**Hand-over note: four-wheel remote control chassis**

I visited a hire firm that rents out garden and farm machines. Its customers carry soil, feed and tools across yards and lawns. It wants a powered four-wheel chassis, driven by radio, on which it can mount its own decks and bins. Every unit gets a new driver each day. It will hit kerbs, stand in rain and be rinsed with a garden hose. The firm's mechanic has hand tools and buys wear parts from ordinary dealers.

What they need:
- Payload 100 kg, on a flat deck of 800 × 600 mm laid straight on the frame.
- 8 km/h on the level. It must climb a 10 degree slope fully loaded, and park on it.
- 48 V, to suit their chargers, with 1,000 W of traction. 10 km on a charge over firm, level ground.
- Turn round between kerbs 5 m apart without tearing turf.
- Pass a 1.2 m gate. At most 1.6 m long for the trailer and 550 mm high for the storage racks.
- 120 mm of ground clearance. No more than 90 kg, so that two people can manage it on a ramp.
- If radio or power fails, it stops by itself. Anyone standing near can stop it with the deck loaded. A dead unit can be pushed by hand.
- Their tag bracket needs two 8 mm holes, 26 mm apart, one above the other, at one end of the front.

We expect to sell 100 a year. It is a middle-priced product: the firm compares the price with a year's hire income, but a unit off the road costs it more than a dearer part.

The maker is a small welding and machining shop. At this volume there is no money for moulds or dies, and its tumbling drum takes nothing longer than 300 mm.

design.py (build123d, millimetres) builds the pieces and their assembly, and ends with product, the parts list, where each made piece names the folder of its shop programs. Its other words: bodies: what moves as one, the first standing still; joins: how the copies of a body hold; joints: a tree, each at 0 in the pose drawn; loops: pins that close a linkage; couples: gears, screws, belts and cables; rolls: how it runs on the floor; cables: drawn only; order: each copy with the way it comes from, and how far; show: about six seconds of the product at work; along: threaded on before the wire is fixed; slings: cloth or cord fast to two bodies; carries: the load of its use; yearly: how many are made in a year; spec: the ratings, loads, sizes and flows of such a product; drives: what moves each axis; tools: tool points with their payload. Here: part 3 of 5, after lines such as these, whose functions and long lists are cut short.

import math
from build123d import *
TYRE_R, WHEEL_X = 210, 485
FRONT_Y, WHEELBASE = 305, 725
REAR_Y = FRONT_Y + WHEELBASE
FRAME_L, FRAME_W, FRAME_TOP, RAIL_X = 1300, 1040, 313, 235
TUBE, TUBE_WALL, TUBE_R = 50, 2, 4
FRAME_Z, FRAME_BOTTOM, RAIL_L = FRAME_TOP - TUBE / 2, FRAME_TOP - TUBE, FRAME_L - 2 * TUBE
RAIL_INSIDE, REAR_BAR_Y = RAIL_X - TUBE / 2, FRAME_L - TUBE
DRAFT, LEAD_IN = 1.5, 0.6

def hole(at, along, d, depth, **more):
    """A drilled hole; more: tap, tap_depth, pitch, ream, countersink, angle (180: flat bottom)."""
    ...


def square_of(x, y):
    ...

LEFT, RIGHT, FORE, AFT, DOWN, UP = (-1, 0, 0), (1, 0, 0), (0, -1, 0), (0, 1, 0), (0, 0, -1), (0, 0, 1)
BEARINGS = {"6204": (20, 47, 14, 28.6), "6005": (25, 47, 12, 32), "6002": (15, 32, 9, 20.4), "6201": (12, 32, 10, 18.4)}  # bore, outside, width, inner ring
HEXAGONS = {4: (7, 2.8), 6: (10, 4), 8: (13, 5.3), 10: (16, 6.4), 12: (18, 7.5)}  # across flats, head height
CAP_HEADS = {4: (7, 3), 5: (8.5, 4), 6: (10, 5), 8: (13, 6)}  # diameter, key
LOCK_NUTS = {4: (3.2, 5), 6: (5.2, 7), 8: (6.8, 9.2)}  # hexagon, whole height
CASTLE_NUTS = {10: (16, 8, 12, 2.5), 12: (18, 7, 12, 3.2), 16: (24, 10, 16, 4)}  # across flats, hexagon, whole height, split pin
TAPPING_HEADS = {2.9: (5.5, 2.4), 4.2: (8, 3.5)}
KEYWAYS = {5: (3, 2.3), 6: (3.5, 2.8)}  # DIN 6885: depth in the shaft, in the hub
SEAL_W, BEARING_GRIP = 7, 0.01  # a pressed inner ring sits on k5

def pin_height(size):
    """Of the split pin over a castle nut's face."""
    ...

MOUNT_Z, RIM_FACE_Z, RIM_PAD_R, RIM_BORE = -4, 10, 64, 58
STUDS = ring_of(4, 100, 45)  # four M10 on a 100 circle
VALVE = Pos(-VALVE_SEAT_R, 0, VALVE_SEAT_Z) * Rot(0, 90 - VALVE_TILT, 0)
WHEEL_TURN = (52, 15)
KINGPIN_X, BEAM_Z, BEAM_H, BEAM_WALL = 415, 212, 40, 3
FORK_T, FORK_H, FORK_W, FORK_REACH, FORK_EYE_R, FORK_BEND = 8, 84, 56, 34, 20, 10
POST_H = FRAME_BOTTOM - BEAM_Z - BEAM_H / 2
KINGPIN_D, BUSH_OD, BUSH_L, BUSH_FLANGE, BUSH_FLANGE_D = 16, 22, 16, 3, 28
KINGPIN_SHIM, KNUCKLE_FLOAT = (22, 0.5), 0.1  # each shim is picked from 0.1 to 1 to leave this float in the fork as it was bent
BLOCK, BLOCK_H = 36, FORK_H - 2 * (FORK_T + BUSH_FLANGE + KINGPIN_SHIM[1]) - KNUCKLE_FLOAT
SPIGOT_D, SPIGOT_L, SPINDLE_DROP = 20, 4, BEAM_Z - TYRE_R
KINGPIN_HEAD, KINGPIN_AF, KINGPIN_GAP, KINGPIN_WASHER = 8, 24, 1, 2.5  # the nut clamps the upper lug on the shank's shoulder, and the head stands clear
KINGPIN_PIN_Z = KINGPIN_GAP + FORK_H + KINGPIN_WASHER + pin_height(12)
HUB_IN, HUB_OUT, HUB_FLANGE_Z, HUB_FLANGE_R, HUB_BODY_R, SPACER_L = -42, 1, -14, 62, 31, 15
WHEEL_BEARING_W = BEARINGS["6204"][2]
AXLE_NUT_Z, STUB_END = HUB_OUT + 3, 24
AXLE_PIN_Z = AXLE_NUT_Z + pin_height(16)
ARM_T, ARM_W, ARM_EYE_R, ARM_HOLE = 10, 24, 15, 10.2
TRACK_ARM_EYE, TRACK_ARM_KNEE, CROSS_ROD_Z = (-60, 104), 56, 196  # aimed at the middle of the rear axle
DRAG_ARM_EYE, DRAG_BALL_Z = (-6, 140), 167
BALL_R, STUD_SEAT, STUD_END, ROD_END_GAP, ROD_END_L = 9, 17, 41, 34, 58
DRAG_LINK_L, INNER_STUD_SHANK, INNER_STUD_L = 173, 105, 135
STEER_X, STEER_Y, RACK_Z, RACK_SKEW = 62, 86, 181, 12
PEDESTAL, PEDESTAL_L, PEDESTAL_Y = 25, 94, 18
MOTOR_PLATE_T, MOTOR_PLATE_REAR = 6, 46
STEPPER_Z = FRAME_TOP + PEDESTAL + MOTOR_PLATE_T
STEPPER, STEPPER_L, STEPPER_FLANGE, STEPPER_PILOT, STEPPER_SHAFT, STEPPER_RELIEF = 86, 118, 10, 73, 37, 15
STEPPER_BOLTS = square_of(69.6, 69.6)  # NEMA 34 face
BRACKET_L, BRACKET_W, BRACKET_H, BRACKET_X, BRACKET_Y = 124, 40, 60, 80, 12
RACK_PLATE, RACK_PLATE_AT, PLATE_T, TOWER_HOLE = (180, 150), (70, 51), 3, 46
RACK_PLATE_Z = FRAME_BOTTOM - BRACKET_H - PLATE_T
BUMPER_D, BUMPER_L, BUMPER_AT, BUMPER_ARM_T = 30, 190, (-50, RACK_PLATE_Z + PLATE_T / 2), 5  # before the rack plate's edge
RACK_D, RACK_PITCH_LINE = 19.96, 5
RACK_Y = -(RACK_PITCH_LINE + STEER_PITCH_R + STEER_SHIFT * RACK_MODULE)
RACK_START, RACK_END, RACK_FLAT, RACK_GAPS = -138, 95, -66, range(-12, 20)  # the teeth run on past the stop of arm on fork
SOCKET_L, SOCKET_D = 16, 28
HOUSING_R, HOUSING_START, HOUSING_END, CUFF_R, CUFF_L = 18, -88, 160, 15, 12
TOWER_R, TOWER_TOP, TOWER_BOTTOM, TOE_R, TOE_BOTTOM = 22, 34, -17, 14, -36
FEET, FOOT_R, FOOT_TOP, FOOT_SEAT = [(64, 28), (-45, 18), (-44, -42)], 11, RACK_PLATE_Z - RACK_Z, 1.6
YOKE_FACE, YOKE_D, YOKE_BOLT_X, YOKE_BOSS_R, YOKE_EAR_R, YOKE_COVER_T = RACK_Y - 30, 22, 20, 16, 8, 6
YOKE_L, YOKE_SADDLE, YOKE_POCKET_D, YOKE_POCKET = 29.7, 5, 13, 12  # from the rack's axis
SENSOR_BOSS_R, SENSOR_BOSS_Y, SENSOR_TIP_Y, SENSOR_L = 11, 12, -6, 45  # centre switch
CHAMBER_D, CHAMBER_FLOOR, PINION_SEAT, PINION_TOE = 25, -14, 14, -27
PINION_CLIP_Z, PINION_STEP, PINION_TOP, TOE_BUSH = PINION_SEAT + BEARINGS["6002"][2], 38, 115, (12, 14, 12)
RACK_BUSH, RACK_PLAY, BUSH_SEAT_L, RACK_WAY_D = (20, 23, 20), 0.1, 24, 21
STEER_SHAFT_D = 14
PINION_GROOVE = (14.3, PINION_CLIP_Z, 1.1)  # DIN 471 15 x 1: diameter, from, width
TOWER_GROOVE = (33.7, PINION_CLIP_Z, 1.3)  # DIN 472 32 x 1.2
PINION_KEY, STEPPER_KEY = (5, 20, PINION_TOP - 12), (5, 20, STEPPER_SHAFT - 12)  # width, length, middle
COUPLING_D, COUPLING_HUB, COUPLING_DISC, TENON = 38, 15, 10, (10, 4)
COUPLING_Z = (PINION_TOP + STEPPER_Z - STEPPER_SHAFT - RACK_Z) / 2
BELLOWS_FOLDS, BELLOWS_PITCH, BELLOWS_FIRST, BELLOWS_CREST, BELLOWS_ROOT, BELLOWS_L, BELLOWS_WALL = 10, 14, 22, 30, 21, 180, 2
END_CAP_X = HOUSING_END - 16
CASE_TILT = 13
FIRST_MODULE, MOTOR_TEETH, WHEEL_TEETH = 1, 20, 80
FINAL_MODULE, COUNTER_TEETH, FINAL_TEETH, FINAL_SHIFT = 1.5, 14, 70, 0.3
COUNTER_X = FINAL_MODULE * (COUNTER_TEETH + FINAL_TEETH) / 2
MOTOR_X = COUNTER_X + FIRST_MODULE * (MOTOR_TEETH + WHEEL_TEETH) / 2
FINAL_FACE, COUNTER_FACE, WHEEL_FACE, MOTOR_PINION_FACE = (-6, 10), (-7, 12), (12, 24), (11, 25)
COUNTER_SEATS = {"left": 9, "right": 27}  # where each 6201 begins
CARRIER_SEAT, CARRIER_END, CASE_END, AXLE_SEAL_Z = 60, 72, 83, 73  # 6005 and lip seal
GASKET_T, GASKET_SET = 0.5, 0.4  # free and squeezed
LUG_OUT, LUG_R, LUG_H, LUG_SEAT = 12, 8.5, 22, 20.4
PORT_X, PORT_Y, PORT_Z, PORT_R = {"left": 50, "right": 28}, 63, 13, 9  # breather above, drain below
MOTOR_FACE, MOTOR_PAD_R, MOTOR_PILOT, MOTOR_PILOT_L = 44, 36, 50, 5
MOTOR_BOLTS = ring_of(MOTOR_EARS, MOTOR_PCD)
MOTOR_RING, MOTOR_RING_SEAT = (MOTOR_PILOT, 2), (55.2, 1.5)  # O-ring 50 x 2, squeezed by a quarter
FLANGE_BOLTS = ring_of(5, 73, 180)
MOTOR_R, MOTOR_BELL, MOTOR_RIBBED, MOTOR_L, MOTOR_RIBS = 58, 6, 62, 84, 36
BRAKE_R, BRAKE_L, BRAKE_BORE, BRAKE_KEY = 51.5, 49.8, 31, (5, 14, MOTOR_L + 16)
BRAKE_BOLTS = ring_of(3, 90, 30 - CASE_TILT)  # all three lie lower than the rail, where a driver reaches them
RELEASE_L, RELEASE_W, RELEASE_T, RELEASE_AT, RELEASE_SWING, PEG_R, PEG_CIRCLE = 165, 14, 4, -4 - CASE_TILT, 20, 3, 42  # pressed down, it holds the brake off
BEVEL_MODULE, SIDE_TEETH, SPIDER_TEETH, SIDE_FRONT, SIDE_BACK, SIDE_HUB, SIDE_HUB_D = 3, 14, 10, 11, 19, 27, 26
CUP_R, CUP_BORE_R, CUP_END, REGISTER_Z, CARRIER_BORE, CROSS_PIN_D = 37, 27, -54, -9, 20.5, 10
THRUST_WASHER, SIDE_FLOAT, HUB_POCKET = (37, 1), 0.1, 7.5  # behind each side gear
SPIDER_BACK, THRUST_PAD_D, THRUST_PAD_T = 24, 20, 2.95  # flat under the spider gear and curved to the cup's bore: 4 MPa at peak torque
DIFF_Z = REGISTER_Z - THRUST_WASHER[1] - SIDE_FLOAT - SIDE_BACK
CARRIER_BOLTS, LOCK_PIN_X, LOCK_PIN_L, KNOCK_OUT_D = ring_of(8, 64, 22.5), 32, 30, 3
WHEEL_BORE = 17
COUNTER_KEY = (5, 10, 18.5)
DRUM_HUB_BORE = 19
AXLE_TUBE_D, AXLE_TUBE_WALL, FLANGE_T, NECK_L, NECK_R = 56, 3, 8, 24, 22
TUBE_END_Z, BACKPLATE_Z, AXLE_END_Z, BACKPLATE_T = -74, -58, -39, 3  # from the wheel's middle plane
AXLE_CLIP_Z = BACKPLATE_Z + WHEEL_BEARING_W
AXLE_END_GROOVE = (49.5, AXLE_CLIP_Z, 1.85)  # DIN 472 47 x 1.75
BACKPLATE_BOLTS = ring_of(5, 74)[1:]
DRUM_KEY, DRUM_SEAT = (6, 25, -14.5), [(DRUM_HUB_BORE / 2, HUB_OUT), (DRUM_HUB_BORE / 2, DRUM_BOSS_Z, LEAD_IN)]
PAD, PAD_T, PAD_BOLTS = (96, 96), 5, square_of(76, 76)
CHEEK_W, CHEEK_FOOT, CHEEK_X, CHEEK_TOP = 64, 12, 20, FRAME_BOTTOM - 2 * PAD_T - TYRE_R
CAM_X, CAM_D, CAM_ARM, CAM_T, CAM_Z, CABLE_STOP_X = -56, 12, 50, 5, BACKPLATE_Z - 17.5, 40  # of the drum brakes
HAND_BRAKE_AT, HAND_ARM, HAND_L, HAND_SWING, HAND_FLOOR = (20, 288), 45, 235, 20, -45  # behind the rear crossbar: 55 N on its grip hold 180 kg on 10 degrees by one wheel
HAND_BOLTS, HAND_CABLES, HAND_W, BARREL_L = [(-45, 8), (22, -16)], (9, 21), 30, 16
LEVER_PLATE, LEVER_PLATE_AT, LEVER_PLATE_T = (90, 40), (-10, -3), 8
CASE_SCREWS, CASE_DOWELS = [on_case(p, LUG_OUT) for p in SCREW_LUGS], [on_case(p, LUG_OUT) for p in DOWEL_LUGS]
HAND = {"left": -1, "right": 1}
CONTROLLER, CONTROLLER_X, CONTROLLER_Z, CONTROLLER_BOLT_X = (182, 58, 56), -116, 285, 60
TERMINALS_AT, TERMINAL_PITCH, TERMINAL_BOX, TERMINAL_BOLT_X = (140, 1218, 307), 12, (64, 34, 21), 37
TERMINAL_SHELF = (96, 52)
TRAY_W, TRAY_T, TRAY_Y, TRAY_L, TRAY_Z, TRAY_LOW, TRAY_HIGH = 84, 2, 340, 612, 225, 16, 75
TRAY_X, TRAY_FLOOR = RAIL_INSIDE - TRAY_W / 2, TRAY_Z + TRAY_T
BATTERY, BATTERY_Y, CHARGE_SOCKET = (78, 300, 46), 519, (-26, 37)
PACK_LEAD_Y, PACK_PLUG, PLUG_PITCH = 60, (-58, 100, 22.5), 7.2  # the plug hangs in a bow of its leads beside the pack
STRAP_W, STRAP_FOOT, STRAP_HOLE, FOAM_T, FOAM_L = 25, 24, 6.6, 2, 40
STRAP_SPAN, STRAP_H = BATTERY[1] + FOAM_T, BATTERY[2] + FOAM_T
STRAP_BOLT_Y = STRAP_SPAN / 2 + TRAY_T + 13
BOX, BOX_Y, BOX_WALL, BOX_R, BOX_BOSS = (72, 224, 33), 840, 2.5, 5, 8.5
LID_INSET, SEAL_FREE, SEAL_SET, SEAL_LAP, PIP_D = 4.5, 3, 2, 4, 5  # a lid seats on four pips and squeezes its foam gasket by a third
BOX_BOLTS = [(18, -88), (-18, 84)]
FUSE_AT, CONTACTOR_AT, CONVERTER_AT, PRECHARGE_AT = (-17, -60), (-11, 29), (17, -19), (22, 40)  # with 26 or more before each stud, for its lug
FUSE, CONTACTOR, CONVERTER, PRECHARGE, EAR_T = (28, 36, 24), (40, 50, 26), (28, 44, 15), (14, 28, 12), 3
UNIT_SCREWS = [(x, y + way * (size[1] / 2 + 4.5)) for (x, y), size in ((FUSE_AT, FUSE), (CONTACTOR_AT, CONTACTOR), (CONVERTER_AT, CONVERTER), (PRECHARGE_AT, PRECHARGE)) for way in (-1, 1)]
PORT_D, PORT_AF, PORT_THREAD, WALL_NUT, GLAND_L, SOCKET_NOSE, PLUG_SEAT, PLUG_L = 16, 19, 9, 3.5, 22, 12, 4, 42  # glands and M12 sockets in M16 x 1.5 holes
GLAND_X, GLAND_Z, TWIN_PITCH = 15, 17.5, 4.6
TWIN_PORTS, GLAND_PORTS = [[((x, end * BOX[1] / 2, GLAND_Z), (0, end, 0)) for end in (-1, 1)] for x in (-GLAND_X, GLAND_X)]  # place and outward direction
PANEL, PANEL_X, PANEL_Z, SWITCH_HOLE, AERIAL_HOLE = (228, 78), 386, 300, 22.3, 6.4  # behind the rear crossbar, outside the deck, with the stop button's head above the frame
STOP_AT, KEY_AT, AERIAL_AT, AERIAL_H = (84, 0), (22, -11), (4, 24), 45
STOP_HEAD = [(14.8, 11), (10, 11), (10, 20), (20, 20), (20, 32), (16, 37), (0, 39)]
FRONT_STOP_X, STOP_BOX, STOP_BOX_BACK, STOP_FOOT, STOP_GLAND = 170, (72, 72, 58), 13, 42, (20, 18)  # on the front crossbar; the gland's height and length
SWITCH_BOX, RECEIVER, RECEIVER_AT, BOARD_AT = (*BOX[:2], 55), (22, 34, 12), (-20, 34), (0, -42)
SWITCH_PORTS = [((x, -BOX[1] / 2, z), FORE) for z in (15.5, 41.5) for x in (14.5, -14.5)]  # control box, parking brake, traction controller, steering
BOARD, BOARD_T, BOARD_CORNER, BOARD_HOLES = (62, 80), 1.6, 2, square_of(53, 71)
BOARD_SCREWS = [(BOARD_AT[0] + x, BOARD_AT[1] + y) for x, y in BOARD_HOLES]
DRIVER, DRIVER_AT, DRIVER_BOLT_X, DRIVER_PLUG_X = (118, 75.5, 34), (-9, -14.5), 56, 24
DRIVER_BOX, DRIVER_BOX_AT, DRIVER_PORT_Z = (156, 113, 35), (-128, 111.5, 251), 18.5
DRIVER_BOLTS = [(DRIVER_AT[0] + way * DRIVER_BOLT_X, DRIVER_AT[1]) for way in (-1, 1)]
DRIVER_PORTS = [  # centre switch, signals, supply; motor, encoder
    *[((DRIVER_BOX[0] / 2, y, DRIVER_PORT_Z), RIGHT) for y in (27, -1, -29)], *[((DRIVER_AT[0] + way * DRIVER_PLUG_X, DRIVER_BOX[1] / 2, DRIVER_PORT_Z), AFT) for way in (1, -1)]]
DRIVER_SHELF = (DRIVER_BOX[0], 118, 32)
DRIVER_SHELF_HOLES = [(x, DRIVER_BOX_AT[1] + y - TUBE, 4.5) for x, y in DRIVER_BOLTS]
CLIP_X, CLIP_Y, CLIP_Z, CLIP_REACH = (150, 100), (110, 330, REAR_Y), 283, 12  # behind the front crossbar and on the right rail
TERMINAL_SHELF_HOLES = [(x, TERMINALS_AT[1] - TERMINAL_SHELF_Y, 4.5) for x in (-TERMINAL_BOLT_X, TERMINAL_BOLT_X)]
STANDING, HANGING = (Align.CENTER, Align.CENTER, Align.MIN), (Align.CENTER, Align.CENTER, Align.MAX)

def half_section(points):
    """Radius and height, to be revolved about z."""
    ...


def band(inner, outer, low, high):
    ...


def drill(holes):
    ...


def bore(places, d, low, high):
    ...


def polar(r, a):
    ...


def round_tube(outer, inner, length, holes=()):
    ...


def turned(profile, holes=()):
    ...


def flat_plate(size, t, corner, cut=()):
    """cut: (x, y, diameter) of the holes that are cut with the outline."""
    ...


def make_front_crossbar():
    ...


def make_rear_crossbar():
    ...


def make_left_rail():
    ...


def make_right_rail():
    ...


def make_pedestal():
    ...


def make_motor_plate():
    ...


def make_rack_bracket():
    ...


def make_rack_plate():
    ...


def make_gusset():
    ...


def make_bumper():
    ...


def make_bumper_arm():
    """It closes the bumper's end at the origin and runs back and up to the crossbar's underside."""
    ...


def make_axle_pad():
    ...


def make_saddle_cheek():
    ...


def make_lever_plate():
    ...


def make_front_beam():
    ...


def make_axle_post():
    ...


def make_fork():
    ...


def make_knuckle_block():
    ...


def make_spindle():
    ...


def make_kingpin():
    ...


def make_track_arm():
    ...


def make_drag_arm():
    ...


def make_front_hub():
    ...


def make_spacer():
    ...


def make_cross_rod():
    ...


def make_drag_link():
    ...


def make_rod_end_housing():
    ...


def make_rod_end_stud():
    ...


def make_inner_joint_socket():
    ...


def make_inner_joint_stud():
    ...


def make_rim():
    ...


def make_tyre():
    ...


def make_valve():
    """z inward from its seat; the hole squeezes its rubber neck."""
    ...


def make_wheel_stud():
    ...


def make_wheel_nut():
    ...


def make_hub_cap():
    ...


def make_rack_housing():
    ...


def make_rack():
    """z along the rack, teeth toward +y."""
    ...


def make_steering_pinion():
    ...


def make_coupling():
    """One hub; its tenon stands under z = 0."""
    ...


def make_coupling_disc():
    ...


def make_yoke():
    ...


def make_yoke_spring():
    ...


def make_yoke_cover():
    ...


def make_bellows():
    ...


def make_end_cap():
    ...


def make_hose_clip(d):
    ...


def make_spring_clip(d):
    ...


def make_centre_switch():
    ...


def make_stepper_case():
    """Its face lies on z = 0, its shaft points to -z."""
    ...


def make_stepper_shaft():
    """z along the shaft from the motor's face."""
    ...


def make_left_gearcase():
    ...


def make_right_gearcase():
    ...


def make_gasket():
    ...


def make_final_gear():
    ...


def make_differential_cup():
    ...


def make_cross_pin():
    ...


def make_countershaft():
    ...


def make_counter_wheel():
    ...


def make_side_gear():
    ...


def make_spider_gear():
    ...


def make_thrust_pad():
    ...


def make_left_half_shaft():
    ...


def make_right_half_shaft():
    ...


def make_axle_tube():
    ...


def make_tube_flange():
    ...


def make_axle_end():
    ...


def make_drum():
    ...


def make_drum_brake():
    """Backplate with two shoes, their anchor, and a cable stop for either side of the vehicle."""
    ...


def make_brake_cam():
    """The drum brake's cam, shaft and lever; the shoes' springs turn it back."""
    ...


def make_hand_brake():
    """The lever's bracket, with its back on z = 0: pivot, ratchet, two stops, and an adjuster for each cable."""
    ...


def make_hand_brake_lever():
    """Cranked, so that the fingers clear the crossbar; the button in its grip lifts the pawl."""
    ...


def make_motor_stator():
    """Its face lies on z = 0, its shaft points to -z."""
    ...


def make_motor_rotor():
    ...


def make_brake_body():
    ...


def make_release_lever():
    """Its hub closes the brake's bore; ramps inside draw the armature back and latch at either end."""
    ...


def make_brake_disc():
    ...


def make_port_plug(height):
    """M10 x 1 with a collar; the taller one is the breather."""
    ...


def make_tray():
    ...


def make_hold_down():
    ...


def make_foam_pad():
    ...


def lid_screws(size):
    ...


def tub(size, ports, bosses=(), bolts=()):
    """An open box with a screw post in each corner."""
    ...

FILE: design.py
def box_gasket(size):
    with BuildPart() as gasket:
        with BuildSketch():
            RectangleRounded(*size[:2], BOX_R)
            Rectangle(size[0] - 2 * SEAL_LAP, size[1] - 2 * SEAL_LAP, mode=Mode.SUBTRACT)
            with Locations(*[(x - math.copysign(1, x), y - math.copysign(1, y)) for x, y in lid_screws(size)]):
                RectangleRounded(2 * LID_INSET, 2 * LID_INSET, 3)
        extrude(amount=SEAL_FREE)
        bore(lid_screws(size), PIP_D, 0, SEAL_FREE)
    return gasket.part


def box_lid(size, t):
    return flat_plate(size[:2], t, BOX_R, [(x, y, 3.3) for x, y in lid_screws(size)])


def make_control_box():
    return tub(BOX, TWIN_PORTS + GLAND_PORTS, UNIT_SCREWS, BOX_BOLTS)


def make_switch_box():
    return tub(SWITCH_BOX, SWITCH_PORTS, BOARD_SCREWS)

def make_driver_box():
    return tub(DRIVER_BOX, DRIVER_PORTS, bolts=DRIVER_BOLTS)


def make_box_gasket():
    return box_gasket(BOX)


def make_driver_gasket():
    return box_gasket(DRIVER_BOX)


def make_box_lid():
    return box_lid(BOX, PLATE_T)


def make_driver_lid():
    return box_lid(DRIVER_BOX, TRAY_T)


def make_interface_board():
    return flat_plate(BOARD, BOARD_T, BOARD_CORNER, [(x, y, 3.2) for x, y in BOARD_HOLES])


def make_driver_shelf():
    """An angle, with its upright on y = 0 and its underside on z = 0."""
    width, deep, high = DRIVER_SHELF
    with BuildPart() as shelf:
        with BuildSketch(Plane.YZ) as side:
            Polygon((0, 0), (deep, 0), (deep, TRAY_T), (TRAY_T, TRAY_T), (TRAY_T, high), (0, high), align=None)
            for corner, r in ((0, 2 * TRAY_T), (TRAY_T, TRAY_T)):
                fillet(side.vertices().sort_by_distance((corner, corner, 0))[0], r)
        extrude(amount=width / 2, both=True)
        for x, y, d in DRIVER_SHELF_HOLES:
            bore([(x, y)], d, 0, TRAY_T)
    return shelf.part


def make_terminal_shelf():
    return flat_plate(TERMINAL_SHELF, PLATE_T, 2, TERMINAL_SHELF_HOLES)


def make_switch_panel():
    return flat_plate(PANEL, PLATE_T, 3, [(*STOP_AT, SWITCH_HOLE), (*KEY_AT, SWITCH_HOLE), (*AERIAL_AT, AERIAL_HOLE), *[(y, x, 3.3) for x, y in lid_screws(SWITCH_BOX)]])


def make_block(size):
    """A potted or cased unit that stands on z = 0."""
    with BuildPart() as block:
        Box(*size, align=STANDING)
        fillet(block.edges().filter_by(Axis.Z), 2.5)
    return block.part


def make_battery():
    with BuildPart() as pack:
        Box(*BATTERY, align=STANDING)
        fillet(pack.edges(), 3)
        with Locations(Plane((CHARGE_SOCKET[0], -BATTERY[1] / 2, CHARGE_SOCKET[1]), z_dir=FORE)):
            Cylinder(6, 4, align=STANDING)  # capped charging socket
    return pack.part


def make_eared_unit(size):
    with BuildPart() as unit:
        add(make_block(size))
        with BuildSketch():
            SlotCenterToCenter(size[1] + 9, 8, rotation=90)
        extrude(amount=EAR_T)
        bore([(0, way * (size[1] / 2 + 4.5)) for way in (-1, 1)], 3.2, 0, EAR_T)
    return unit.part


def make_controller():
    """Its back lies on y = 0."""
    length, deep, high = CONTROLLER
    with BuildPart() as case:
        with BuildSketch(Plane.YZ):
            with Locations((-deep / 2, 0)):
                RectangleRounded(deep, high, 3)
            with Locations((-deep, 0)):
                with GridLocations(0, 5.5, 1, 9):
                    Rectangle(5, 2.5, mode=Mode.SUBTRACT)  # cooling fins
            with Locations((-deep / 2, high / 2), (-deep / 2, -high / 2)):
                with GridLocations(6, 0, 8, 1):
                    Rectangle(2.5, 2, mode=Mode.SUBTRACT)
        extrude(amount=length / 2 - 2, both=True)
        with BuildSketch(Plane.YZ.offset(length / 2 - 2), Plane.YZ.offset(-length / 2)):
            with Locations((-deep / 2 - 0.5, 0)):
                RectangleRounded(deep + 1, high + 2, 3)  # the end plates stand proud of the fins
        extrude(amount=2, dir=RIGHT)
        with Locations(*[Plane.YZ.shift_origin((0, y - deep / 2, z)).offset(length / 2) for y, z in square_of(deep - 10, high - 10)]):
            Cylinder(2.8, 2, align=STANDING)  # end plate screws
        with BuildSketch(Plane.YZ.offset(length / 2)):
            with Locations((-deep / 2, 2)):
                SlotOverall(36, 22)
        extrude(amount=12, taper=8)  # lead outlet
        drill([hole((way * CONTROLLER_BOLT_X, 0, 0), FORE, 5, 13) for way in (-1, 1)])
    return case.part


def make_terminal_block():
    length, deep, high = TERMINAL_BOX
    with BuildPart() as block:
        Box(length, deep, high - 3, align=STANDING)
        Box(2 * TERMINAL_BOLT_X + 10, 12, 3, align=STANDING)
        with Locations((0, 0, 6)):
            with GridLocations(TERMINAL_PITCH, 0, 5, 1):
                Box(TERMINAL_PITCH - 2, deep, high, align=STANDING, mode=Mode.SUBTRACT)
                Cylinder(2.5, 10, align=STANDING)  # studs: plus, minus, three phases
        bore([(-TERMINAL_BOLT_X, 0), (TERMINAL_BOLT_X, 0)], 4.5, 0, 3)
    return block.part


def make_terminal_lid():
    return make_block((*TERMINAL_BOX[:2], 3))


def make_stepper_driver():
    with BuildPart() as driver:
        Box(*DRIVER[:2], 4, align=STANDING)
        Box(DRIVER[0] - 18, DRIVER[1], DRIVER[2], align=STANDING)
        with Locations((0, DRIVER[1] / 2, 10)):
            with GridLocations(2 * DRIVER_PLUG_X, 0, 2, 1):
                Box(36, 16, 12, align=STANDING)  # terminal plugs
        with BuildSketch():
            with GridLocations(2 * DRIVER_BOLT_X + 6, 0, 2, 1):
                SlotCenterToCenter(6, 4.5)
        extrude(amount=4, mode=Mode.SUBTRACT)
    return driver.part


def make_panel_switch(head):
    """A 22 mm panel unit; head: what stands on the panel's face at z = 0."""
    return turned([(0, -15), (11, -15), (11, 0), (14.8, 0), *head])


def make_contact_block():
    with BuildPart() as block:
        Cylinder(14.5, 16, align=HANGING)  # fixing ring
        with Locations((0, 0, -16)):
            Box(30, 38, 28, align=HANGING)
        bore([(0, 0)], 22, -15, 0)
    return block.part


def make_front_stop_box():
    """A closed box on two feet, with its gland behind."""
    with BuildPart() as box:
        with Locations((0, STOP_BOX_BACK, 0)):
            add(make_block(STOP_BOX))
        Box(2 * STOP_FOOT + 10, 12, 3, align=STANDING)
        with Locations(Plane((0, STOP_BOX_BACK + STOP_BOX[1] / 2, STOP_GLAND[0]), z_dir=AFT)):
            Cylinder(PORT_AF / 2, STOP_GLAND[1], align=STANDING)
        bore([(-STOP_FOOT, 0), (STOP_FOOT, 0)], 4.5, 0, 3)
    return box.part


def make_front_stop_button():
    return turned([(0, 0), (14.8, 0), *STOP_HEAD])


def make_key_switch():
    with BuildPart() as switch:
        add(make_panel_switch([(14.8, 9, 2), (9, 9), (9, 11), (0, 11)]))
        with BuildSketch(Plane.YZ):
            with Locations((0, 26)):
                RectangleRounded(20, 22, 6)
                Circle(2.5, mode=Mode.SUBTRACT)
            Rectangle(8, 17, align=(Align.CENTER, Align.MIN))
        extrude(amount=1.2, both=True)
    return switch.part


def make_plug(size, cable):
    """A mated pair of housings on its cable, along x."""
    with BuildPart() as plug:
        Box(*size)
        fillet(plug.edges().filter_by(Axis.X), 1.5)
        with Locations((0, 0, size[2] / 2)):
            Box(size[0] / 2, 4, 4)  # latch
        Cylinder(cable / 2, size[0], rotation=(0, 90, 0), mode=Mode.SUBTRACT)
    return plug.part


def make_battery_plug():
    """A mated pair on its two leads, along y."""
    with BuildPart() as plug:
        Box(8, 24, 16)
        chamfer(plug.edges().filter_by(Axis.Y).group_by(Axis.Z)[0], 2)
        with Locations((0, 0, PLUG_PITCH / 2), (0, 0, -PLUG_PITCH / 2)):
            Cylinder(2, 24, rotation=(90, 0, 0), mode=Mode.SUBTRACT)
    return plug.part


def make_gland(cable, places):
    """Its sealing face lies on z = 0; places: the ways through its insert."""
    with BuildPart() as gland:
        revolve(half_section([(0, -PORT_THREAD), (PORT_D / 2, -PORT_THREAD, LEAD_IN), (PORT_D / 2, GLAND_L, 2), (0, GLAND_L)]), Axis.Z)
        add(hexagon(PORT_AF, 0, 4))
        add(hexagon(PORT_AF, 9, GLAND_L - 3))
        bore(places, cable, -PORT_THREAD, GLAND_L)
    return gland.part


def make_panel_socket():
    with BuildPart() as socket:
        revolve(half_section([(0, -PORT_THREAD), (PORT_D / 2, -PORT_THREAD, LEAD_IN), (PORT_D / 2, 0), (7.2, 0), (7.2, SOCKET_NOSE, 0.3), (0, SOCKET_NOSE)]), Axis.Z)
        add(hexagon(PORT_AF, 0, PLUG_SEAT))
        bore([(0, 0)], 12, PLUG_SEAT, SOCKET_NOSE)
    return socket.part


def make_lead_plug():
    nose = SOCKET_NOSE - PLUG_SEAT
    return turned([(0, 0), (6, 0, 0.5), (6, nose), (7.5, nose), (7.5, nose + 9, 0.5), (6.5, nose + 9), (7, PLUG_L - 10), (4, PLUG_L), (0, PLUG_L)])


def make_aerial():
    return turned([*shank(6, 10), (6.5, 0), (6.5, 7, 1), (4.5, 7), (3.5, AERIAL_H, 1.5), (0, AERIAL_H)])


def make_cable_clip():
    """Its screw stands on z, its loop lies along y."""
    with BuildPart() as clip:
        with BuildSketch(Plane.XZ):
            with Locations((CLIP_REACH, 7.5)):
                Circle(7.5)
            with Locations((-5, 0)):
                Rectangle(CLIP_REACH + 5, 2, align=(Align.MIN, Align.MIN))
            with Locations((CLIP_REACH, 7.5)):
                Circle(6.3, mode=Mode.SUBTRACT)
        extrude(amount=5, both=True)
        bore([(0, 0)], 4.5, 0, 2)
    return clip.part


# ================================================================ standard parts
def hexagon(flats, low, high):
    with BuildSketch(Plane.XY.offset(low)) as six:
        RegularPolygon(flats / 2, 6, major_radius=False)
    with BuildPart() as prism:
        revolve(half_section([(0, low), (flats / 2, low), (0.58 * flats, low + 0.062 * flats), (0.58 * flats, high - 0.062 * flats), (flats / 2, high), (0, high)]), Axis.Z)
        extrude(six.sketch, amount=high - low, mode=Mode.INTERSECT)
    return prism.part


def shank(d, length):
    return [(0, -length), (d / 2, -length, 0.1 * d), (d / 2, 0)]


def hex_socket(key, top, deep):
    with BuildSketch(Plane.XY.offset(top)) as six:
        RegularPolygon(key / 2, 6, major_radius=False)
    extrude(six.sketch, amount=-deep, mode=Mode.SUBTRACT)


def make_hex_bolt(d, length):
    with BuildPart() as bolt:
        revolve(half_section([*shank(d, length), (0, 0)]), Axis.Z)
        add(hexagon(HEXAGONS[d][0], 0, HEXAGONS[d][1]))
    return bolt.part


def make_cap_screw(d, length):
    head, key = CAP_HEADS[d]
    with BuildPart() as screw:
        revolve(half_section([*shank(d, length), (head / 2, 0), (head / 2, d, 0.1 * d), (0, d)]), Axis.Z)
        hex_socket(key, d, 0.55 * d)
    return screw.part


def make_countersunk_screw(d, length):
    with BuildPart() as screw:
        revolve(half_section([*shank(d, length)[:2], (d / 2, -0.62 * d), (1.12 * d, 0), (0, 0)]), Axis.Z)
        hex_socket(0.6 * d, 0, 0.44 * d)
    return screw.part


def make_set_screw(d, length):
    with BuildPart() as screw:
        revolve(half_section([*shank(d, length), (0, 0)]), Axis.Z)
        hex_socket(d / 2, 0, d / 2)
    return screw.part


def make_tapping_screw(d, length):
    head, high = TAPPING_HEADS[d]
    with BuildPart() as screw:
        revolve(half_section([(0, -length), (0.1 * d, -length), (d / 2, 0.8 * d - length), (d / 2, 0), (head / 2, 0), (head / 2, high, high / 2.5), (0, high)]), Axis.Z)
        with Locations((0, 0, high)):
            for turn in (0, 90):
                Box(0.55 * head, 0.2 * d, high, rotation=(0, 0, turn), mode=Mode.SUBTRACT)
    return screw.part


def make_nut(d, high, flats=None):
    with BuildPart() as nut:
        add(hexagon(flats or HEXAGONS[d][0], 0, high))
        bore([(0, 0)], d, 0, high)
    return nut.part


def make_lock_nut(d):
    (low, high), flats = LOCK_NUTS[d], HEXAGONS[d][0]
    with BuildPart() as nut:
        add(make_nut(d, low))
        revolve(half_section([(d / 2, low), (0.47 * flats, low), (0.4 * flats, high), (d / 2, high)]), Axis.Z)
    return nut.part


def make_castle_nut(d):
    flats, low, high, pin = CASTLE_NUTS[d]
    with BuildPart() as nut:
        add(make_nut(d, low, flats))
        revolve(band(d / 2, flats / 2 - 0.5, low, high), Axis.Z)
        with Locations((0, 0, low)):
            with PolarLocations(0, 3, 0, 180):
                Box(flats, pin + 0.4, high, align=STANDING, mode=Mode.SUBTRACT)
    return nut.part


def make_split_pin(d):
    """For the castle nut of that thread: along x, with its legs opened."""
    reach, wire = CASTLE_NUTS[d][0] / 2 - 0.3, CASTLE_NUTS[d][3] - 0.3
    with BuildPart() as pin:
        Cylinder(wire / 2, 2 * reach + wire, rotation=(0, 90, 0))
        with Locations((reach + wire, 0, 0)):
            Cylinder(wire, 0.8 * wire)
            Cylinder(wire / 2, wire, mode=Mode.SUBTRACT)
        with Locations((-reach - 0.3 * wire, 0, 0)):
            Box(wire / 2, 4 * wire, 0.8 * wire)
    return pin.part


def make_inner_ring(size):
    d, _, width, ring = BEARINGS[size]
    return round_tube(ring, d, width)


def make_outer_ring(size):
    _, d, width, ring = BEARINGS[size]
    shield, land = ring / 2 + 0.05, d / 2 - 0.3 * (d - ring) / 2
    return turned([(shield, 0.3), (land, 0.3), (land, 0), (d / 2, 0), (d / 2, width), (land, width), (land, width - 0.3), (shield, width - 0.3)])


def make_lip_seal(d, outer):
    """The air side lies on z = 0."""
    return turned([(d / 2 + 1, 0), (outer / 2, 0), (outer / 2, SEAL_W, 0.5), (outer / 2 - 1.8, SEAL_W), (outer / 2 - 1.8, 1.8), (d / 2 + 2.6, 1.8), (d / 2 + 2.6, 5.8), (d / 2 + 1, 5.8), (d / 2, 4.6), (d / 2, 4), (d / 2 + 1, 2.5)])


def make_o_ring(bore_d, cord):
    with BuildPart() as ring:
        Torus((bore_d + cord) / 2, cord / 2)
    return ring.part


def make_flanged_bush():
    return turned([(KINGPIN_D / 2, BUSH_FLANGE - BUSH_L), (BUSH_OD / 2, BUSH_FLANGE - BUSH_L, 0.5), (BUSH_OD / 2, 0), (BUSH_FLANGE_D / 2, 0), (BUSH_FLANGE_D / 2, BUSH_FLANGE), (KINGPIN_D / 2, BUSH_FLANGE, 0.5)])


def make_circlip(inner, outer, t):
    with BuildPart() as ring:
        with BuildSketch():
            Circle(outer / 2)
            Circle(inner / 2, mode=Mode.SUBTRACT)
            Rectangle(outer, inner / 6, align=(Align.MAX, Align.CENTER), mode=Mode.SUBTRACT)
        extrude(amount=t)
    return ring.part


def make_parallel_key(d, width, length, middle):
    """As it lies in its shaft."""
    with BuildPart() as key:
        with BuildSketch(Plane.YZ.offset(d / 2 - KEYWAYS[width][0])):
            with Locations((0, middle)):
                SlotOverall(length, width, rotation=90)
        extrude(amount=width)
    return key.part


def make_dowel(d, length):
    return turned([(0, 0), (d / 2, 0, 0.4), (d / 2, length, 0.4), (0, length)])


# ================================================================ places
def spot(place, x=0, y=0, z=0):
    return [round(v, 4) for v in (place * Pos(x, y, z)).position]


def heading(place, x=0, y=0, z=1):
    return [round(b - a, 4) for a, b in zip((place * Pos(0, 0, 0)).position, (place * Pos(x, y, z)).position)]


def aim(at, z, x=None):
    return Plane(at, x_dir=x, z_dir=z).location


def lift(z):
    return Pos(0, 0, z)


FLIP = Rot(180, 0, 0)
SIDES = ("left", "right")
GEAR = Pos(STEER_X, STEER_Y, RACK_Z) * Rot(0, 0, -RACK_SKEW)
RACK_BAR = GEAR * aim((0, RACK_Y, 0), RIGHT, DOWN)
YOKE = GEAR * aim((0, RACK_Y, 0), FORE, RIGHT)
COVER = YOKE * lift(RACK_Y - YOKE_FACE)
SENSOR = GEAR * aim((RACK_END, 0, 0), AFT, RIGHT)
STEPPER_FACE = Pos(STEER_X, STEER_Y, STEPPER_Z)
STEPPER_AXIS = STEPPER_FACE * Rot(0, 0, 90 - RACK_SKEW) * FLIP
COUPLING_HUBS = [GEAR * lift(COUPLING_Z) * turn * lift(COUPLING_DISC / 2) for turn in (FLIP, Rot(0, 0, 90))]
KNUCKLES = [Pos(-KINGPIN_X, FRONT_Y, BEAM_Z) * Rot(0, 0, 180), Pos(KINGPIN_X, FRONT_Y, BEAM_Z)]
INNER_BALL = spot(RACK_BAR, z=RACK_START - SOCKET_L)
BALLS = [spot(KNUCKLES[0], *DRAG_ARM_EYE, DRAG_BALL_Z - BEAM_Z), *[[way * (KINGPIN_X + TRACK_ARM_EYE[0]), FRONT_Y + TRACK_ARM_EYE[1], CROSS_ROD_Z] for way in (-1, 1)]]
BALL_STUDS = [aim(b, UP, AFT) for b in BALLS]
LINK_WAY, LINK_L = (Vector(BALLS[0]) - Vector(INNER_BALL)).normalized(), math.dist(BALLS[0], INNER_BALL)
LINK = aim(INNER_BALL, LINK_WAY)
LINK_TUBE = LINK * lift(LINK_L - ROD_END_GAP - DRAG_LINK_L)
ROD_ENDS = [aim(BALLS[0], Vector(UP) - LINK_WAY * LINK_WAY.Z, -LINK_WAY), aim(BALLS[1], UP, RIGHT), aim(BALLS[2], UP, LEFT)]
ROD_MOUTHS = [e * aim((ROD_END_GAP, 0, 0), RIGHT, UP) for e in ROD_ENDS]
CUFF = spot(RACK_BAR, z=HOUSING_START + CUFF_L)
BELLOWS_WAY = (Vector(spot(LINK, z=INNER_STUD_SHANK)) - Vector(CUFF)).normalized()
BELLOWS = aim(CUFF, BELLOWS_WAY, BELLOWS_WAY.cross(Vector(UP)))
SPINDLES = [k * Pos(WHEEL_X - KINGPIN_X, 0, -SPINDLE_DROP) * Rot(0, 90, 0) for k in KNUCKLES]
FRONT_WHEELS = [s * Rot(0, 0, turn) for s, turn in zip(SPINDLES, WHEEL_TURN)]
CASE = aim((0, REAR_Y, TYRE_R), RIGHT, (0, *polar(1, math.radians(CASE_TILT))))
HALVES = [CASE * FLIP, CASE]
PORTS = [h * aim((PORT_X[side], -PORT_Y, PORT_Z), FORE) for h, side in zip(HALVES, SIDES)]
AXLE_ENDS = [h * lift(WHEEL_X) for h in HALVES]
CARRIER = CASE * Rot(0, 0, 180 / FINAL_TEETH)
DIFF = CARRIER * lift(DIFF_Z)
SPIDER_AXES = [DIFF * Rot(0, way * 90, 0) for way in (1, -1)]
SPIDERS = [axis * Rot(0, 0, 180 / SPIDER_TEETH) for axis in SPIDER_AXES]
REAR_WHEELS = [CARRIER * FLIP * lift(WHEEL_X), CARRIER * lift(WHEEL_X)]
WHEELS, STUBS = FRONT_WHEELS + REAR_WHEELS, SPINDLES + REAR_WHEELS
WHEEL_BEARINGS = [s * lift(z) for s in SPINDLES for z in (HUB_IN, HUB_OUT - WHEEL_BEARING_W)] + [w * lift(BACKPLATE_Z) for w in REAR_WHEELS]
COUNTER = CASE * Pos(COUNTER_X, 0)
COUNTER_BEARINGS = [h * Pos(COUNTER_X, 0, COUNTER_SEATS[side]) for h, side in zip(HALVES, SIDES)]
MOTOR = CASE * Pos(MOTOR_X, 0, MOTOR_FACE)
ROTOR = MOTOR * Rot(0, 0, 180 / MOTOR_TEETH)
RELEASE = MOTOR * lift(MOTOR_L + BRAKE_L) * Rot(0, 0, RELEASE_AT)
CAMS = [e * Pos(CAM_X, 0) * Rot(0, 0, -90 * HAND[side]) for e, side in zip(AXLE_ENDS, SIDES)]
HAND_BRAKE = aim((HAND_BRAKE_AT[0], FRAME_L + LEVER_PLATE_T, HAND_BRAKE_AT[1]), AFT, LEFT)
PADS = [Pos(way * RAIL_X, REAR_Y, FRAME_BOTTOM) for way in (-1, 1)]
PACK, CONTROL = Pos(TRAY_X, BATTERY_Y, TRAY_FLOOR), Pos(TRAY_X, BOX_Y, TRAY_FLOOR)
FOAM_PADS = [
    *[aim((0, way * (STRAP_SPAN - FOAM_L - 10) / 2, STRAP_H), DOWN, RIGHT) for way in (-1, 1)], aim((0, STRAP_SPAN / 2, STRAP_H / 2), FORE, RIGHT),
    *[aim((TRAY_W / 2 - TRAY_T, way * BATTERY[1] / 3, STRAP_H / 2), LEFT, UP) for way in (-1, 1)]]
ESC, TERMINALS, STEERING_BOX = Pos(CONTROLLER_X, REAR_BAR_Y, CONTROLLER_Z), Pos(*TERMINALS_AT), Pos(*DRIVER_BOX_AT)
STEP_DRIVER = STEERING_BOX * Pos(*DRIVER_AT, BOX_WALL)
SWITCH_PANEL = Pos(PANEL_X, FRAME_L + PANEL[1] / 2, PANEL_Z - PLATE_T)
SWITCHES, AERIAL = [SWITCH_PANEL * Pos(*at, PLATE_T) for at in (STOP_AT, KEY_AT)], SWITCH_PANEL * Pos(*AERIAL_AT)
STATION = SWITCH_PANEL * lift(-SWITCH_BOX[2] - SEAL_SET) * Rot(0, 0, -90)
BOXES = [(CONTROL, BOX, PLATE_T), (STATION, SWITCH_BOX, PLATE_T), (STEERING_BOX, DRIVER_BOX, TRAY_T)]  # place, size, and the thickness of what closes it
TWIN_GLANDS, CONTROL_GLANDS, STATION_PORTS, DRIVER_SOCKETS = [
    [box * aim(at, out, UP) for at, out in ports] for box, ports in ((CONTROL, TWIN_PORTS), (CONTROL, GLAND_PORTS), (STATION, SWITCH_PORTS), (STEERING_BOX, DRIVER_PORTS))]
GLANDS = CONTROL_GLANDS + STATION_PORTS[:1]
SIGNAL_SOCKETS, POWER_SOCKETS = STATION_PORTS[1:] + DRIVER_SOCKETS[:2] + DRIVER_SOCKETS[4:], DRIVER_SOCKETS[2:4]
CLIPS = [aim((RAIL_INSIDE, y, CLIP_Z + CLIP_REACH), LEFT, DOWN) for y in CLIP_Y] + [aim((x, TUBE, CLIP_Z + CLIP_REACH), AFT, DOWN) for x in CLIP_X]
RED_PLUG, WHITE_PLUGS = (126, 1178, 304), [(84, 1180, 302), (153, 1168, 293)]
PHASE_SPLIT = (196, 1180, 296)
FRONT_STOP = Pos(FRONT_STOP_X, TUBE / 2, FRAME_TOP)

if __name__ == "__main__":
    rim, tyre, valve, hub_cap, wheel_nut, stud = make_rim(), make_tyre(), make_valve(), make_hub_cap(), make_wheel_nut(), make_wheel_stud()
    post, fork, block, spindle, kingpin, track_arm = make_axle_post(), make_fork(), make_knuckle_block(), make_spindle(), make_kingpin(), make_track_arm()
    hub, spacer, bush, pad, cheek = make_front_hub(), make_spacer(), make_flanged_bush(), make_axle_pad(), make_saddle_cheek()
    rod_end, ball_stud, rod_nut = make_rod_end_housing(), make_rod_end_stud(), make_nut(12, 6)
    castle, split_pin = {d: make_castle_nut(d) for d in CASTLE_NUTS}, {d: make_split_pin(d) for d in CASTLE_NUTS}
    inner, outer = {size: make_inner_ring(size) for size in BEARINGS}, {size: make_outer_ring(size) for size in BEARINGS}
    lock_nut = {d: make_lock_nut(d) for d in LOCK_NUTS}
    tube, flange, axle_end, drum, drum_brake = make_axle_tube(), make_tube_flange(), make_axle_end(), make_drum(), make_drum_brake()
    side_gear, spider, axle_seal, axle_clip, drum_key = make_side_gear(), make_spider_gear(), make_lip_seal(20, 35), make_circlip(40.7, AXLE_END_GROOVE[0], 1.75), make_parallel_key(DRUM_HUB_BORE, *DRUM_KEY)
    hex_8x25, hex_6x10, hex_6x16 = [make_hex_bolt(*size) for size in ((8, 25), (6, 10), (6, 16))]
    cap_8x40, cap_8x20, cap_6x35, cap_6x16, cap_6x10, cap_5x60, cap_5x12, cap_4x16, cap_4x12 = [
        make_cap_screw(*size) for size in ((8, 40), (8, 20), (6, 35), (6, 16), (6, 10), (5, 60), (5, 12), (4, 16), (4, 12))]
    sunk_5x25, set_6x12 = make_countersunk_screw(5, 25), make_set_screw(6, 12)
    tapping_short, tapping_medium, tapping_long, tapping_large = [make_tapping_screw(*size) for size in ((2.9, 6.5), (2.9, 9.5), (2.9, 13), (4.2, 13))]
    washer_16, washer_12, plug_washer = round_tube(30, 17, 3), round_tube(24, 13, KINGPIN_WASHER), round_tube(14, 10.2, 1)
    foam_pad, dowel, cable_clip, contacts = make_foam_pad(), make_dowel(5, 16), make_cable_clip(), make_contact_block()
    bumper_arm = make_bumper_arm()
    shim, thrust_washer = round_tube(KINGPIN_SHIM[0], KINGPIN_D, KINGPIN_SHIM[1]), round_tube(THRUST_WASHER[0], SIDE_HUB_D, THRUST_WASHER[1])
    coupling, thrust_pad, brake_cam, box_seal = make_coupling(), make_thrust_pad(), make_brake_cam(), make_box_gasket()
    gland, twin_gland, wall_nut = make_gland(5, [(0, 0)]), make_gland(4, [(-TWIN_PITCH / 2, 0), (TWIN_PITCH / 2, 0)]), make_nut(PORT_D, WALL_NUT, PORT_AF)
    socket, lead_plug, white_plug = make_panel_socket(), make_lead_plug(), make_plug((26, 16, 10), 4)
    assembly = Compound(children=[
        Pos(0, TUBE / 2, FRAME_Z) * make_front_crossbar(),  # Front crossbar-1
        Pos(0, FRAME_L - TUBE / 2, FRAME_Z) * make_rear_crossbar(),  # Rear crossbar-1
        Pos(-RAIL_X, FRAME_L / 2, FRAME_Z) * make_left_rail(),  # Left rail-1
        Pos(RAIL_X, FRAME_L / 2, FRAME_Z) * make_right_rail(),  # Right rail-1
        Pos(STEER_X, PEDESTAL_Y + PEDESTAL / 2, FRAME_TOP + PEDESTAL / 2) * make_pedestal(),  # Pedestal-1
        STEPPER_FACE * lift(-MOTOR_PLATE_T) * make_motor_plate(),  # Motor plate-1
        Pos(BRACKET_X, BRACKET_Y, FRAME_BOTTOM - BRACKET_H / 2) * make_rack_bracket(),  # Rack bracket-1
        Pos(*RACK_PLATE_AT, RACK_PLATE_Z) * make_rack_plate(),  # Rack plate-1
        aim((BRACKET_X + BRACKET_L / 2 - 2 * PLATE_T, BRACKET_Y + BRACKET_W / 2, RACK_PLATE_Z + PLATE_T), RIGHT, AFT) * make_gusset(),  # Gusset-1
        aim((RACK_PLATE_AT[0] - BUMPER_L / 2, *BUMPER_AT), RIGHT, DOWN) * make_bumper(),  # Bumper-1
        *[aim((RACK_PLATE_AT[0] + x, *BUMPER_AT), RIGHT, AFT) * bumper_arm for x in (-BUMPER_L / 2 - BUMPER_ARM_T, BUMPER_L / 2)],  # Bumper arm
        *[p * lift(-PAD_T) * pad for p in PADS],  # Axle pad
        *[Pos(way * RAIL_X, FRONT_Y, FRAME_BOTTOM - POST_H) * post for way in (-1, 1)],  # Axle post
        Pos(0, FRONT_Y, BEAM_Z) * make_front_beam(),  # Front beam-1
        *[k * fork for k in KNUCKLES],  # Fork
        *[k * block for k in KNUCKLES],  # Knuckle block
        *[s * spindle for s in SPINDLES],  # Spindle
        *[k * lift(CROSS_ROD_Z + STUD_SEAT + ARM_T / 2 - BEAM_Z) * turn * track_arm for k, turn in zip(KNUCKLES, (FLIP, Location()))],  # Track arm
        KNUCKLES[0] * lift(DRAG_BALL_Z + STUD_SEAT + ARM_T / 2 - BEAM_Z) * make_drag_arm(),  # Drag arm-1
        *[k * turn * lift(BLOCK_H / 2) * bush for k in KNUCKLES for turn in (Location(), FLIP)],  # Kingpin bush
        *[k * turn * lift(FORK_H / 2 - FORK_T - KINGPIN_SHIM[1]) * shim for k in KNUCKLES for turn in (Location(), FLIP)],  # Kingpin shim
        *[k * lift(-FORK_H / 2 - KINGPIN_GAP) * kingpin for k in KNUCKLES],  # Kingpin
        *[k * lift(FORK_H / 2) * washer_12 for k in KNUCKLES],  # Kingpin washer
        *[k * lift(FORK_H / 2 + KINGPIN_WASHER) * castle[12] for k in KNUCKLES],  # Kingpin nut
        *[k * lift(KINGPIN_PIN_Z - FORK_H / 2 - KINGPIN_GAP) * split_pin[12] for k in KNUCKLES],  # Kingpin split pin
        *[w * hub for w in FRONT_WHEELS],  # Front hub
        *[b * inner["6204"] for b in WHEEL_BEARINGS],  # Wheel bearing inner ring
        *[b * outer["6204"] for b in WHEEL_BEARINGS],  # Wheel bearing outer ring
        *[s * lift(z) * spacer for s, z in zip(STUBS, [HUB_IN + WHEEL_BEARING_W] * 2 + [AXLE_CLIP_Z] * 2)],  # Spacer
        *[s * lift(HUB_OUT) * washer_16 for s in STUBS],  # Axle washer
        *[s * lift(AXLE_NUT_Z) * castle[16] for s in STUBS],  # Axle nut
        *[s * lift(AXLE_PIN_Z) * split_pin[16] for s in STUBS],  # Axle split pin
        *[w * Pos(x, y, HUB_FLANGE_Z) * FLIP * stud for w in WHEELS for x, y in STUDS],  # Wheel stud
        *[w * rim for w in WHEELS],  # Rim
        *[w * tyre for w in WHEELS],  # Tyre
        *[w * VALVE * valve for w in WHEELS],  # Valve
        *[w * hub_cap for w in WHEELS],  # Hub cap
        *[w * Pos(x, y, RIM_FACE_Z) * wheel_nut for w in WHEELS for x, y in STUDS],  # Wheel nut
        *[e * rod_end for e in ROD_ENDS[:2]],  # Rod end
        *[b * ball_stud for b in BALL_STUDS[:2]],  # Ball stud
        ROD_ENDS[2] * rod_end,  # Fine rod end-1
        BALL_STUDS[2] * ball_stud,  # Fine ball stud-1
        *[b * lift(STUD_SEAT + ARM_T) * castle[10] for b in BALL_STUDS],  # Ball stud nut
        *[b * lift(STUD_SEAT + ARM_T + pin_height(10)) * split_pin[10] for b in BALL_STUDS],  # Ball stud split pin
        *[p * FLIP * rod_nut for p in (*ROD_MOUTHS[:2], LINK_TUBE)],  # Rod nut
        ROD_MOUTHS[2] * FLIP * rod_nut,  # Fine rod nut-1
        ROD_MOUTHS[1] * make_cross_rod(),  # Cross rod-1
        LINK_TUBE * make_drag_link(),  # Drag link-1
        LINK * make_inner_joint_stud(),  # Inner joint stud-1
        RACK_BAR * lift(RACK_START - SOCKET_L) * make_inner_joint_socket(),  # Inner joint socket-1
        GEAR * make_rack_housing(),  # Rack housing-1
        RACK_BAR * make_rack(),  # Rack-1
        RACK_BAR * lift(HOUSING_START + 1) * round_tube(RACK_BUSH[1], RACK_D + RACK_PLAY, RACK_BUSH[2]),  # Rack bush-1
        GEAR * make_steering_pinion(),  # Steering pinion-1
        GEAR * lift(CHAMBER_FLOOR - TOE_BUSH[2]) * round_tube(TOE_BUSH[1], TOE_BUSH[0], TOE_BUSH[2]),  # Pinion bush-1
        GEAR * lift(PINION_SEAT) * inner["6002"],  # Pinion bearing inner ring-1
        GEAR * lift(PINION_SEAT) * outer["6002"],  # Pinion bearing outer ring-1
        GEAR * lift(PINION_CLIP_Z) * make_circlip(PINION_GROOVE[0], 18.7, 1),  # Pinion circlip-1
        GEAR * lift(PINION_CLIP_Z) * make_circlip(27.3, TOWER_GROOVE[0], 1.2),  # Tower circlip-1
        GEAR * lift(TOWER_TOP - 0.6) * FLIP * make_lip_seal(15, 32),  # Pinion seal-1
        YOKE * make_yoke(),  # Yoke-1
        YOKE * lift(YOKE_L - YOKE_POCKET) * make_yoke_spring(),  # Yoke spring-1
        COVER * make_yoke_cover(),  # Yoke cover-1
        *[COVER * Pos(way * YOKE_BOLT_X, 0, YOKE_COVER_T) * hex_6x16 for way in (-1, 1)],  # Yoke cover bolt
        YOKE * lift(YOKE_L - YOKE_POCKET + 25) * make_set_screw(6, 25),  # Yoke adjuster-1
        COVER * lift(YOKE_COVER_T) * make_nut(6, 3),  # Adjuster nut-1

        SENSOR * lift(SENSOR_TIP_Y) * make_centre_switch(),  # Centre switch-1
        SENSOR * lift(SENSOR_BOSS_Y) * rod_nut,  # Centre switch nut-1
        BELLOWS * make_bellows(),  # Bellows-1
        BELLOWS * lift(1.5) * Rot(0, 0, 45) * make_hose_clip(2 * (CUFF_R + BELLOWS_WALL)),  # Bellows clip-1
        BELLOWS * lift(BELLOWS_L - 8.5) * make_spring_clip(2 * (7 + BELLOWS_WALL)),  # Link clip-1
        RACK_BAR * lift(END_CAP_X) * make_end_cap(),  # End cap-1
        RACK_BAR * lift(END_CAP_X + 3) * Rot(0, 0, 140) * make_hose_clip(40),  # End cap clip-1
        *[GEAR * Pos(x, y, FOOT_SEAT) * FLIP * cap_8x40 for x, y in FEET],  # Rack bolt
        *[GEAR * Pos(x, y, FOOT_TOP + PLATE_T) * lock_nut[8] for x, y in FEET],  # Rack nut
        GEAR * make_parallel_key(STEER_SHAFT_D, *PINION_KEY),  # Coupling key-1
        STEPPER_AXIS * lift(STEPPER_KEY[2] - PINION_KEY[2]) * make_parallel_key(STEER_SHAFT_D, *PINION_KEY),  # Coupling key-2
        *[h * coupling for h in COUPLING_HUBS],  # Coupling
        GEAR * lift(COUPLING_Z) * make_coupling_disc(),  # Coupling disc-1
        *[h * aim((0, -COUPLING_D / 2, COUPLING_HUB / 2), FORE) * set_6x12 for h in COUPLING_HUBS],  # Coupling screw
        STEPPER_FACE * make_stepper_case(),  # Steering motor-1
        STEPPER_AXIS * make_stepper_shaft(),  # Steering motor shaft-1
        *[STEPPER_FACE * Pos(x, y, STEPPER_FLANGE) * cap_6x16 for x, y in STEPPER_BOLTS],  # Steering motor screw
        HALVES[0] * make_left_gearcase(),  # Left gearcase-1
        HALVES[1] * make_right_gearcase(),  # Right gearcase-1
        CASE * lift(-(GASKET_T + GASKET_SET) / 2) * make_gasket(),  # Gasket-1
        *[CASE * Pos(x, y, -8.5) * dowel for x, y in CASE_DOWELS],  # Case dowel
        *[CASE * Pos(x, y, -LUG_SEAT) * FLIP * cap_6x35 for x, y in CASE_SCREWS],  # Case screw
        *[p * plug_washer for p in PORTS],  # Plug washer
        PORTS[0] * lift(1) * make_port_plug(14),  # Breather-1
        PORTS[1] * lift(1) * make_port_plug(9),  # Drain plug-1
        MOTOR * make_motor_stator(),  # Traction motor-1
        ROTOR * make_motor_rotor(),  # Traction motor rotor-1
        *[MOTOR * Pos(x, y, MOTOR_BELL) * cap_6x16 for x, y in MOTOR_BOLTS],  # Traction motor screw
        MOTOR * lift(-MOTOR_RING_SEAT[1] / 2) * make_o_ring(*MOTOR_RING),  # Motor seal-1
        MOTOR * lift(MOTOR_L) * make_brake_body(),  # Parking brake-1
        ROTOR * lift(MOTOR_L) * make_brake_disc(),  # Parking brake disc-1
        RELEASE * make_release_lever(),  # Release lever-1
        ROTOR * make_parallel_key(14, *BRAKE_KEY),  # Brake key-1
        *[MOTOR * Pos(x, y, MOTOR_L + BRAKE_L) * cap_5x60 for x, y in BRAKE_BOLTS],  # Parking brake screw
        COUNTER * make_countershaft(),  # Countershaft-1
        COUNTER * make_counter_wheel(),  # Counter wheel-1
        COUNTER * make_parallel_key(WHEEL_BORE, *COUNTER_KEY),  # Counter key-1
        *[b * inner["6201"] for b in COUNTER_BEARINGS],  # Counter bearing inner ring
        *[b * outer["6201"] for b in COUNTER_BEARINGS],  # Counter bearing outer ring
        CARRIER * make_final_gear(),  # Final gear-1
        CARRIER * make_differential_cup(),  # Differential cup-1
        *[CARRIER * Pos(x, y, FINAL_FACE[1]) * sunk_5x25 for x, y in CARRIER_BOLTS],  # Carrier screw
        DIFF * Rot(0, 90, 0) * make_cross_pin(),  # Cross pin-1
        CARRIER * Pos(LOCK_PIN_X, 0, FINAL_FACE[0] - LOCK_PIN_L) * make_dowel(4, LOCK_PIN_L),  # Lock pin-1
        *[p * side_gear for p in (DIFF * FLIP, DIFF)],  # Side gear
        *[p * spider for p in SPIDERS],  # Spider gear
        *[axis * lift(CUP_BORE_R - THRUST_PAD_T) * thrust_pad for axis in SPIDER_AXES],  # Thrust pad
        *[p * lift(SIDE_BACK + SIDE_FLOAT) * thrust_washer for p in (DIFF * FLIP, DIFF)],  # Thrust washer
        *[h * lift(CARRIER_SEAT) * inner["6005"] for h in HALVES],  # Carrier bearing inner ring
        *[h * lift(CARRIER_SEAT) * outer["6005"] for h in HALVES],  # Carrier bearing outer ring
        *[h * lift(AXLE_SEAL_Z + SEAL_W) * FLIP * axle_seal for h in HALVES],  # Axle seal
        *[h * lift(CASE_END) * flange for h in HALVES],  # Tube flange
        *[h * Pos(x, y, CASE_END + FLANGE_T) * cap_8x20 for h in HALVES for x, y in FLANGE_BOLTS],  # Flange screw
        *[h * lift(CASE_END + NECK_L) * tube for h in HALVES],  # Axle tube
        *[e * axle_end for e in AXLE_ENDS],  # Axle end
        *[aim((side * RAIL_X + way * CHEEK_X - PAD_T / 2, REAR_Y, TYRE_R), RIGHT, AFT) * cheek for side in (-1, 1) for way in (-1, 1)],  # Saddle cheek
        *[p * lift(-2 * PAD_T) * pad for p in PADS],  # Saddle plate
        *[p * Pos(x, y) * hex_8x25 for p in PADS for x, y in PAD_BOLTS],  # Saddle bolt
        *[p * Pos(x, y, -2 * PAD_T) * FLIP * lock_nut[8] for p in PADS for x, y in PAD_BOLTS],  # Saddle nut
        REAR_WHEELS[0] * make_left_half_shaft(),  # Left half shaft-1
        REAR_WHEELS[1] * make_right_half_shaft(),  # Right half shaft-1
        *[e * lift(AXLE_CLIP_Z) * axle_clip for e in AXLE_ENDS],  # Axle circlip
        *[e * drum_brake for e in AXLE_ENDS],  # Drum brake
        *[c * brake_cam for c in CAMS],  # Brake cam
        *[e * Pos(x, y, BACKPLATE_Z + BACKPLATE_T) * hex_6x10 for e in AXLE_ENDS for x, y in BACKPLATE_BOLTS],  # Backplate bolt
        *[w * drum_key for w in REAR_WHEELS],  # Drum key
        *[w * drum for w in REAR_WHEELS],  # Drum
        HAND_BRAKE * Pos(*LEVER_PLATE_AT, -LEVER_PLATE_T) * make_lever_plate(),  # Lever plate-1
        HAND_BRAKE * make_hand_brake(),  # Hand brake-1
        HAND_BRAKE * make_hand_brake_lever(),  # Hand brake lever-1
        *[HAND_BRAKE * Pos(x, y, 3) * cap_6x10 for x, y in HAND_BOLTS],  # Hand brake screw
        Pos(TRAY_X, TRAY_Y, TRAY_Z) * make_tray(),  # Tray-1
        PACK * Pos(-FOAM_T / 2, -FOAM_T / 2) * make_battery(),  # Battery-1
        PACK * Pos(*PACK_PLUG) * make_battery_plug(),  # Battery plug-1
        PACK * make_hold_down(),  # Hold-down-1
        *[PACK * p * foam_pad for p in FOAM_PADS],  # Foam pad
        *[PACK * Pos(0, way * STRAP_BOLT_Y, TRAY_T) * hex_6x16 for way in (-1, 1)],  # Hold-down bolt
        *[PACK * Pos(0, way * STRAP_BOLT_Y, -TRAY_T) * FLIP * lock_nut[6] for way in (-1, 1)],  # Hold-down nut
        CONTROL * make_control_box(),  # Control box-1
        *[CONTROL * Pos(x, y, BOX_WALL) * cap_4x12 for x, y in BOX_BOLTS],  # Box screw
        *[CONTROL * Pos(x, y, -TRAY_T) * FLIP * lock_nut[4] for x, y in BOX_BOLTS],  # Box nut
        CONTROL * Pos(*FUSE_AT, BOX_BOSS) * make_eared_unit(FUSE),  # Fuse block-1
        CONTROL * Pos(*CONTACTOR_AT, BOX_BOSS) * make_eared_unit(CONTACTOR),  # Contactor-1
        CONTROL * Pos(*CONVERTER_AT, BOX_BOSS) * make_eared_unit(CONVERTER),  # Converter-1
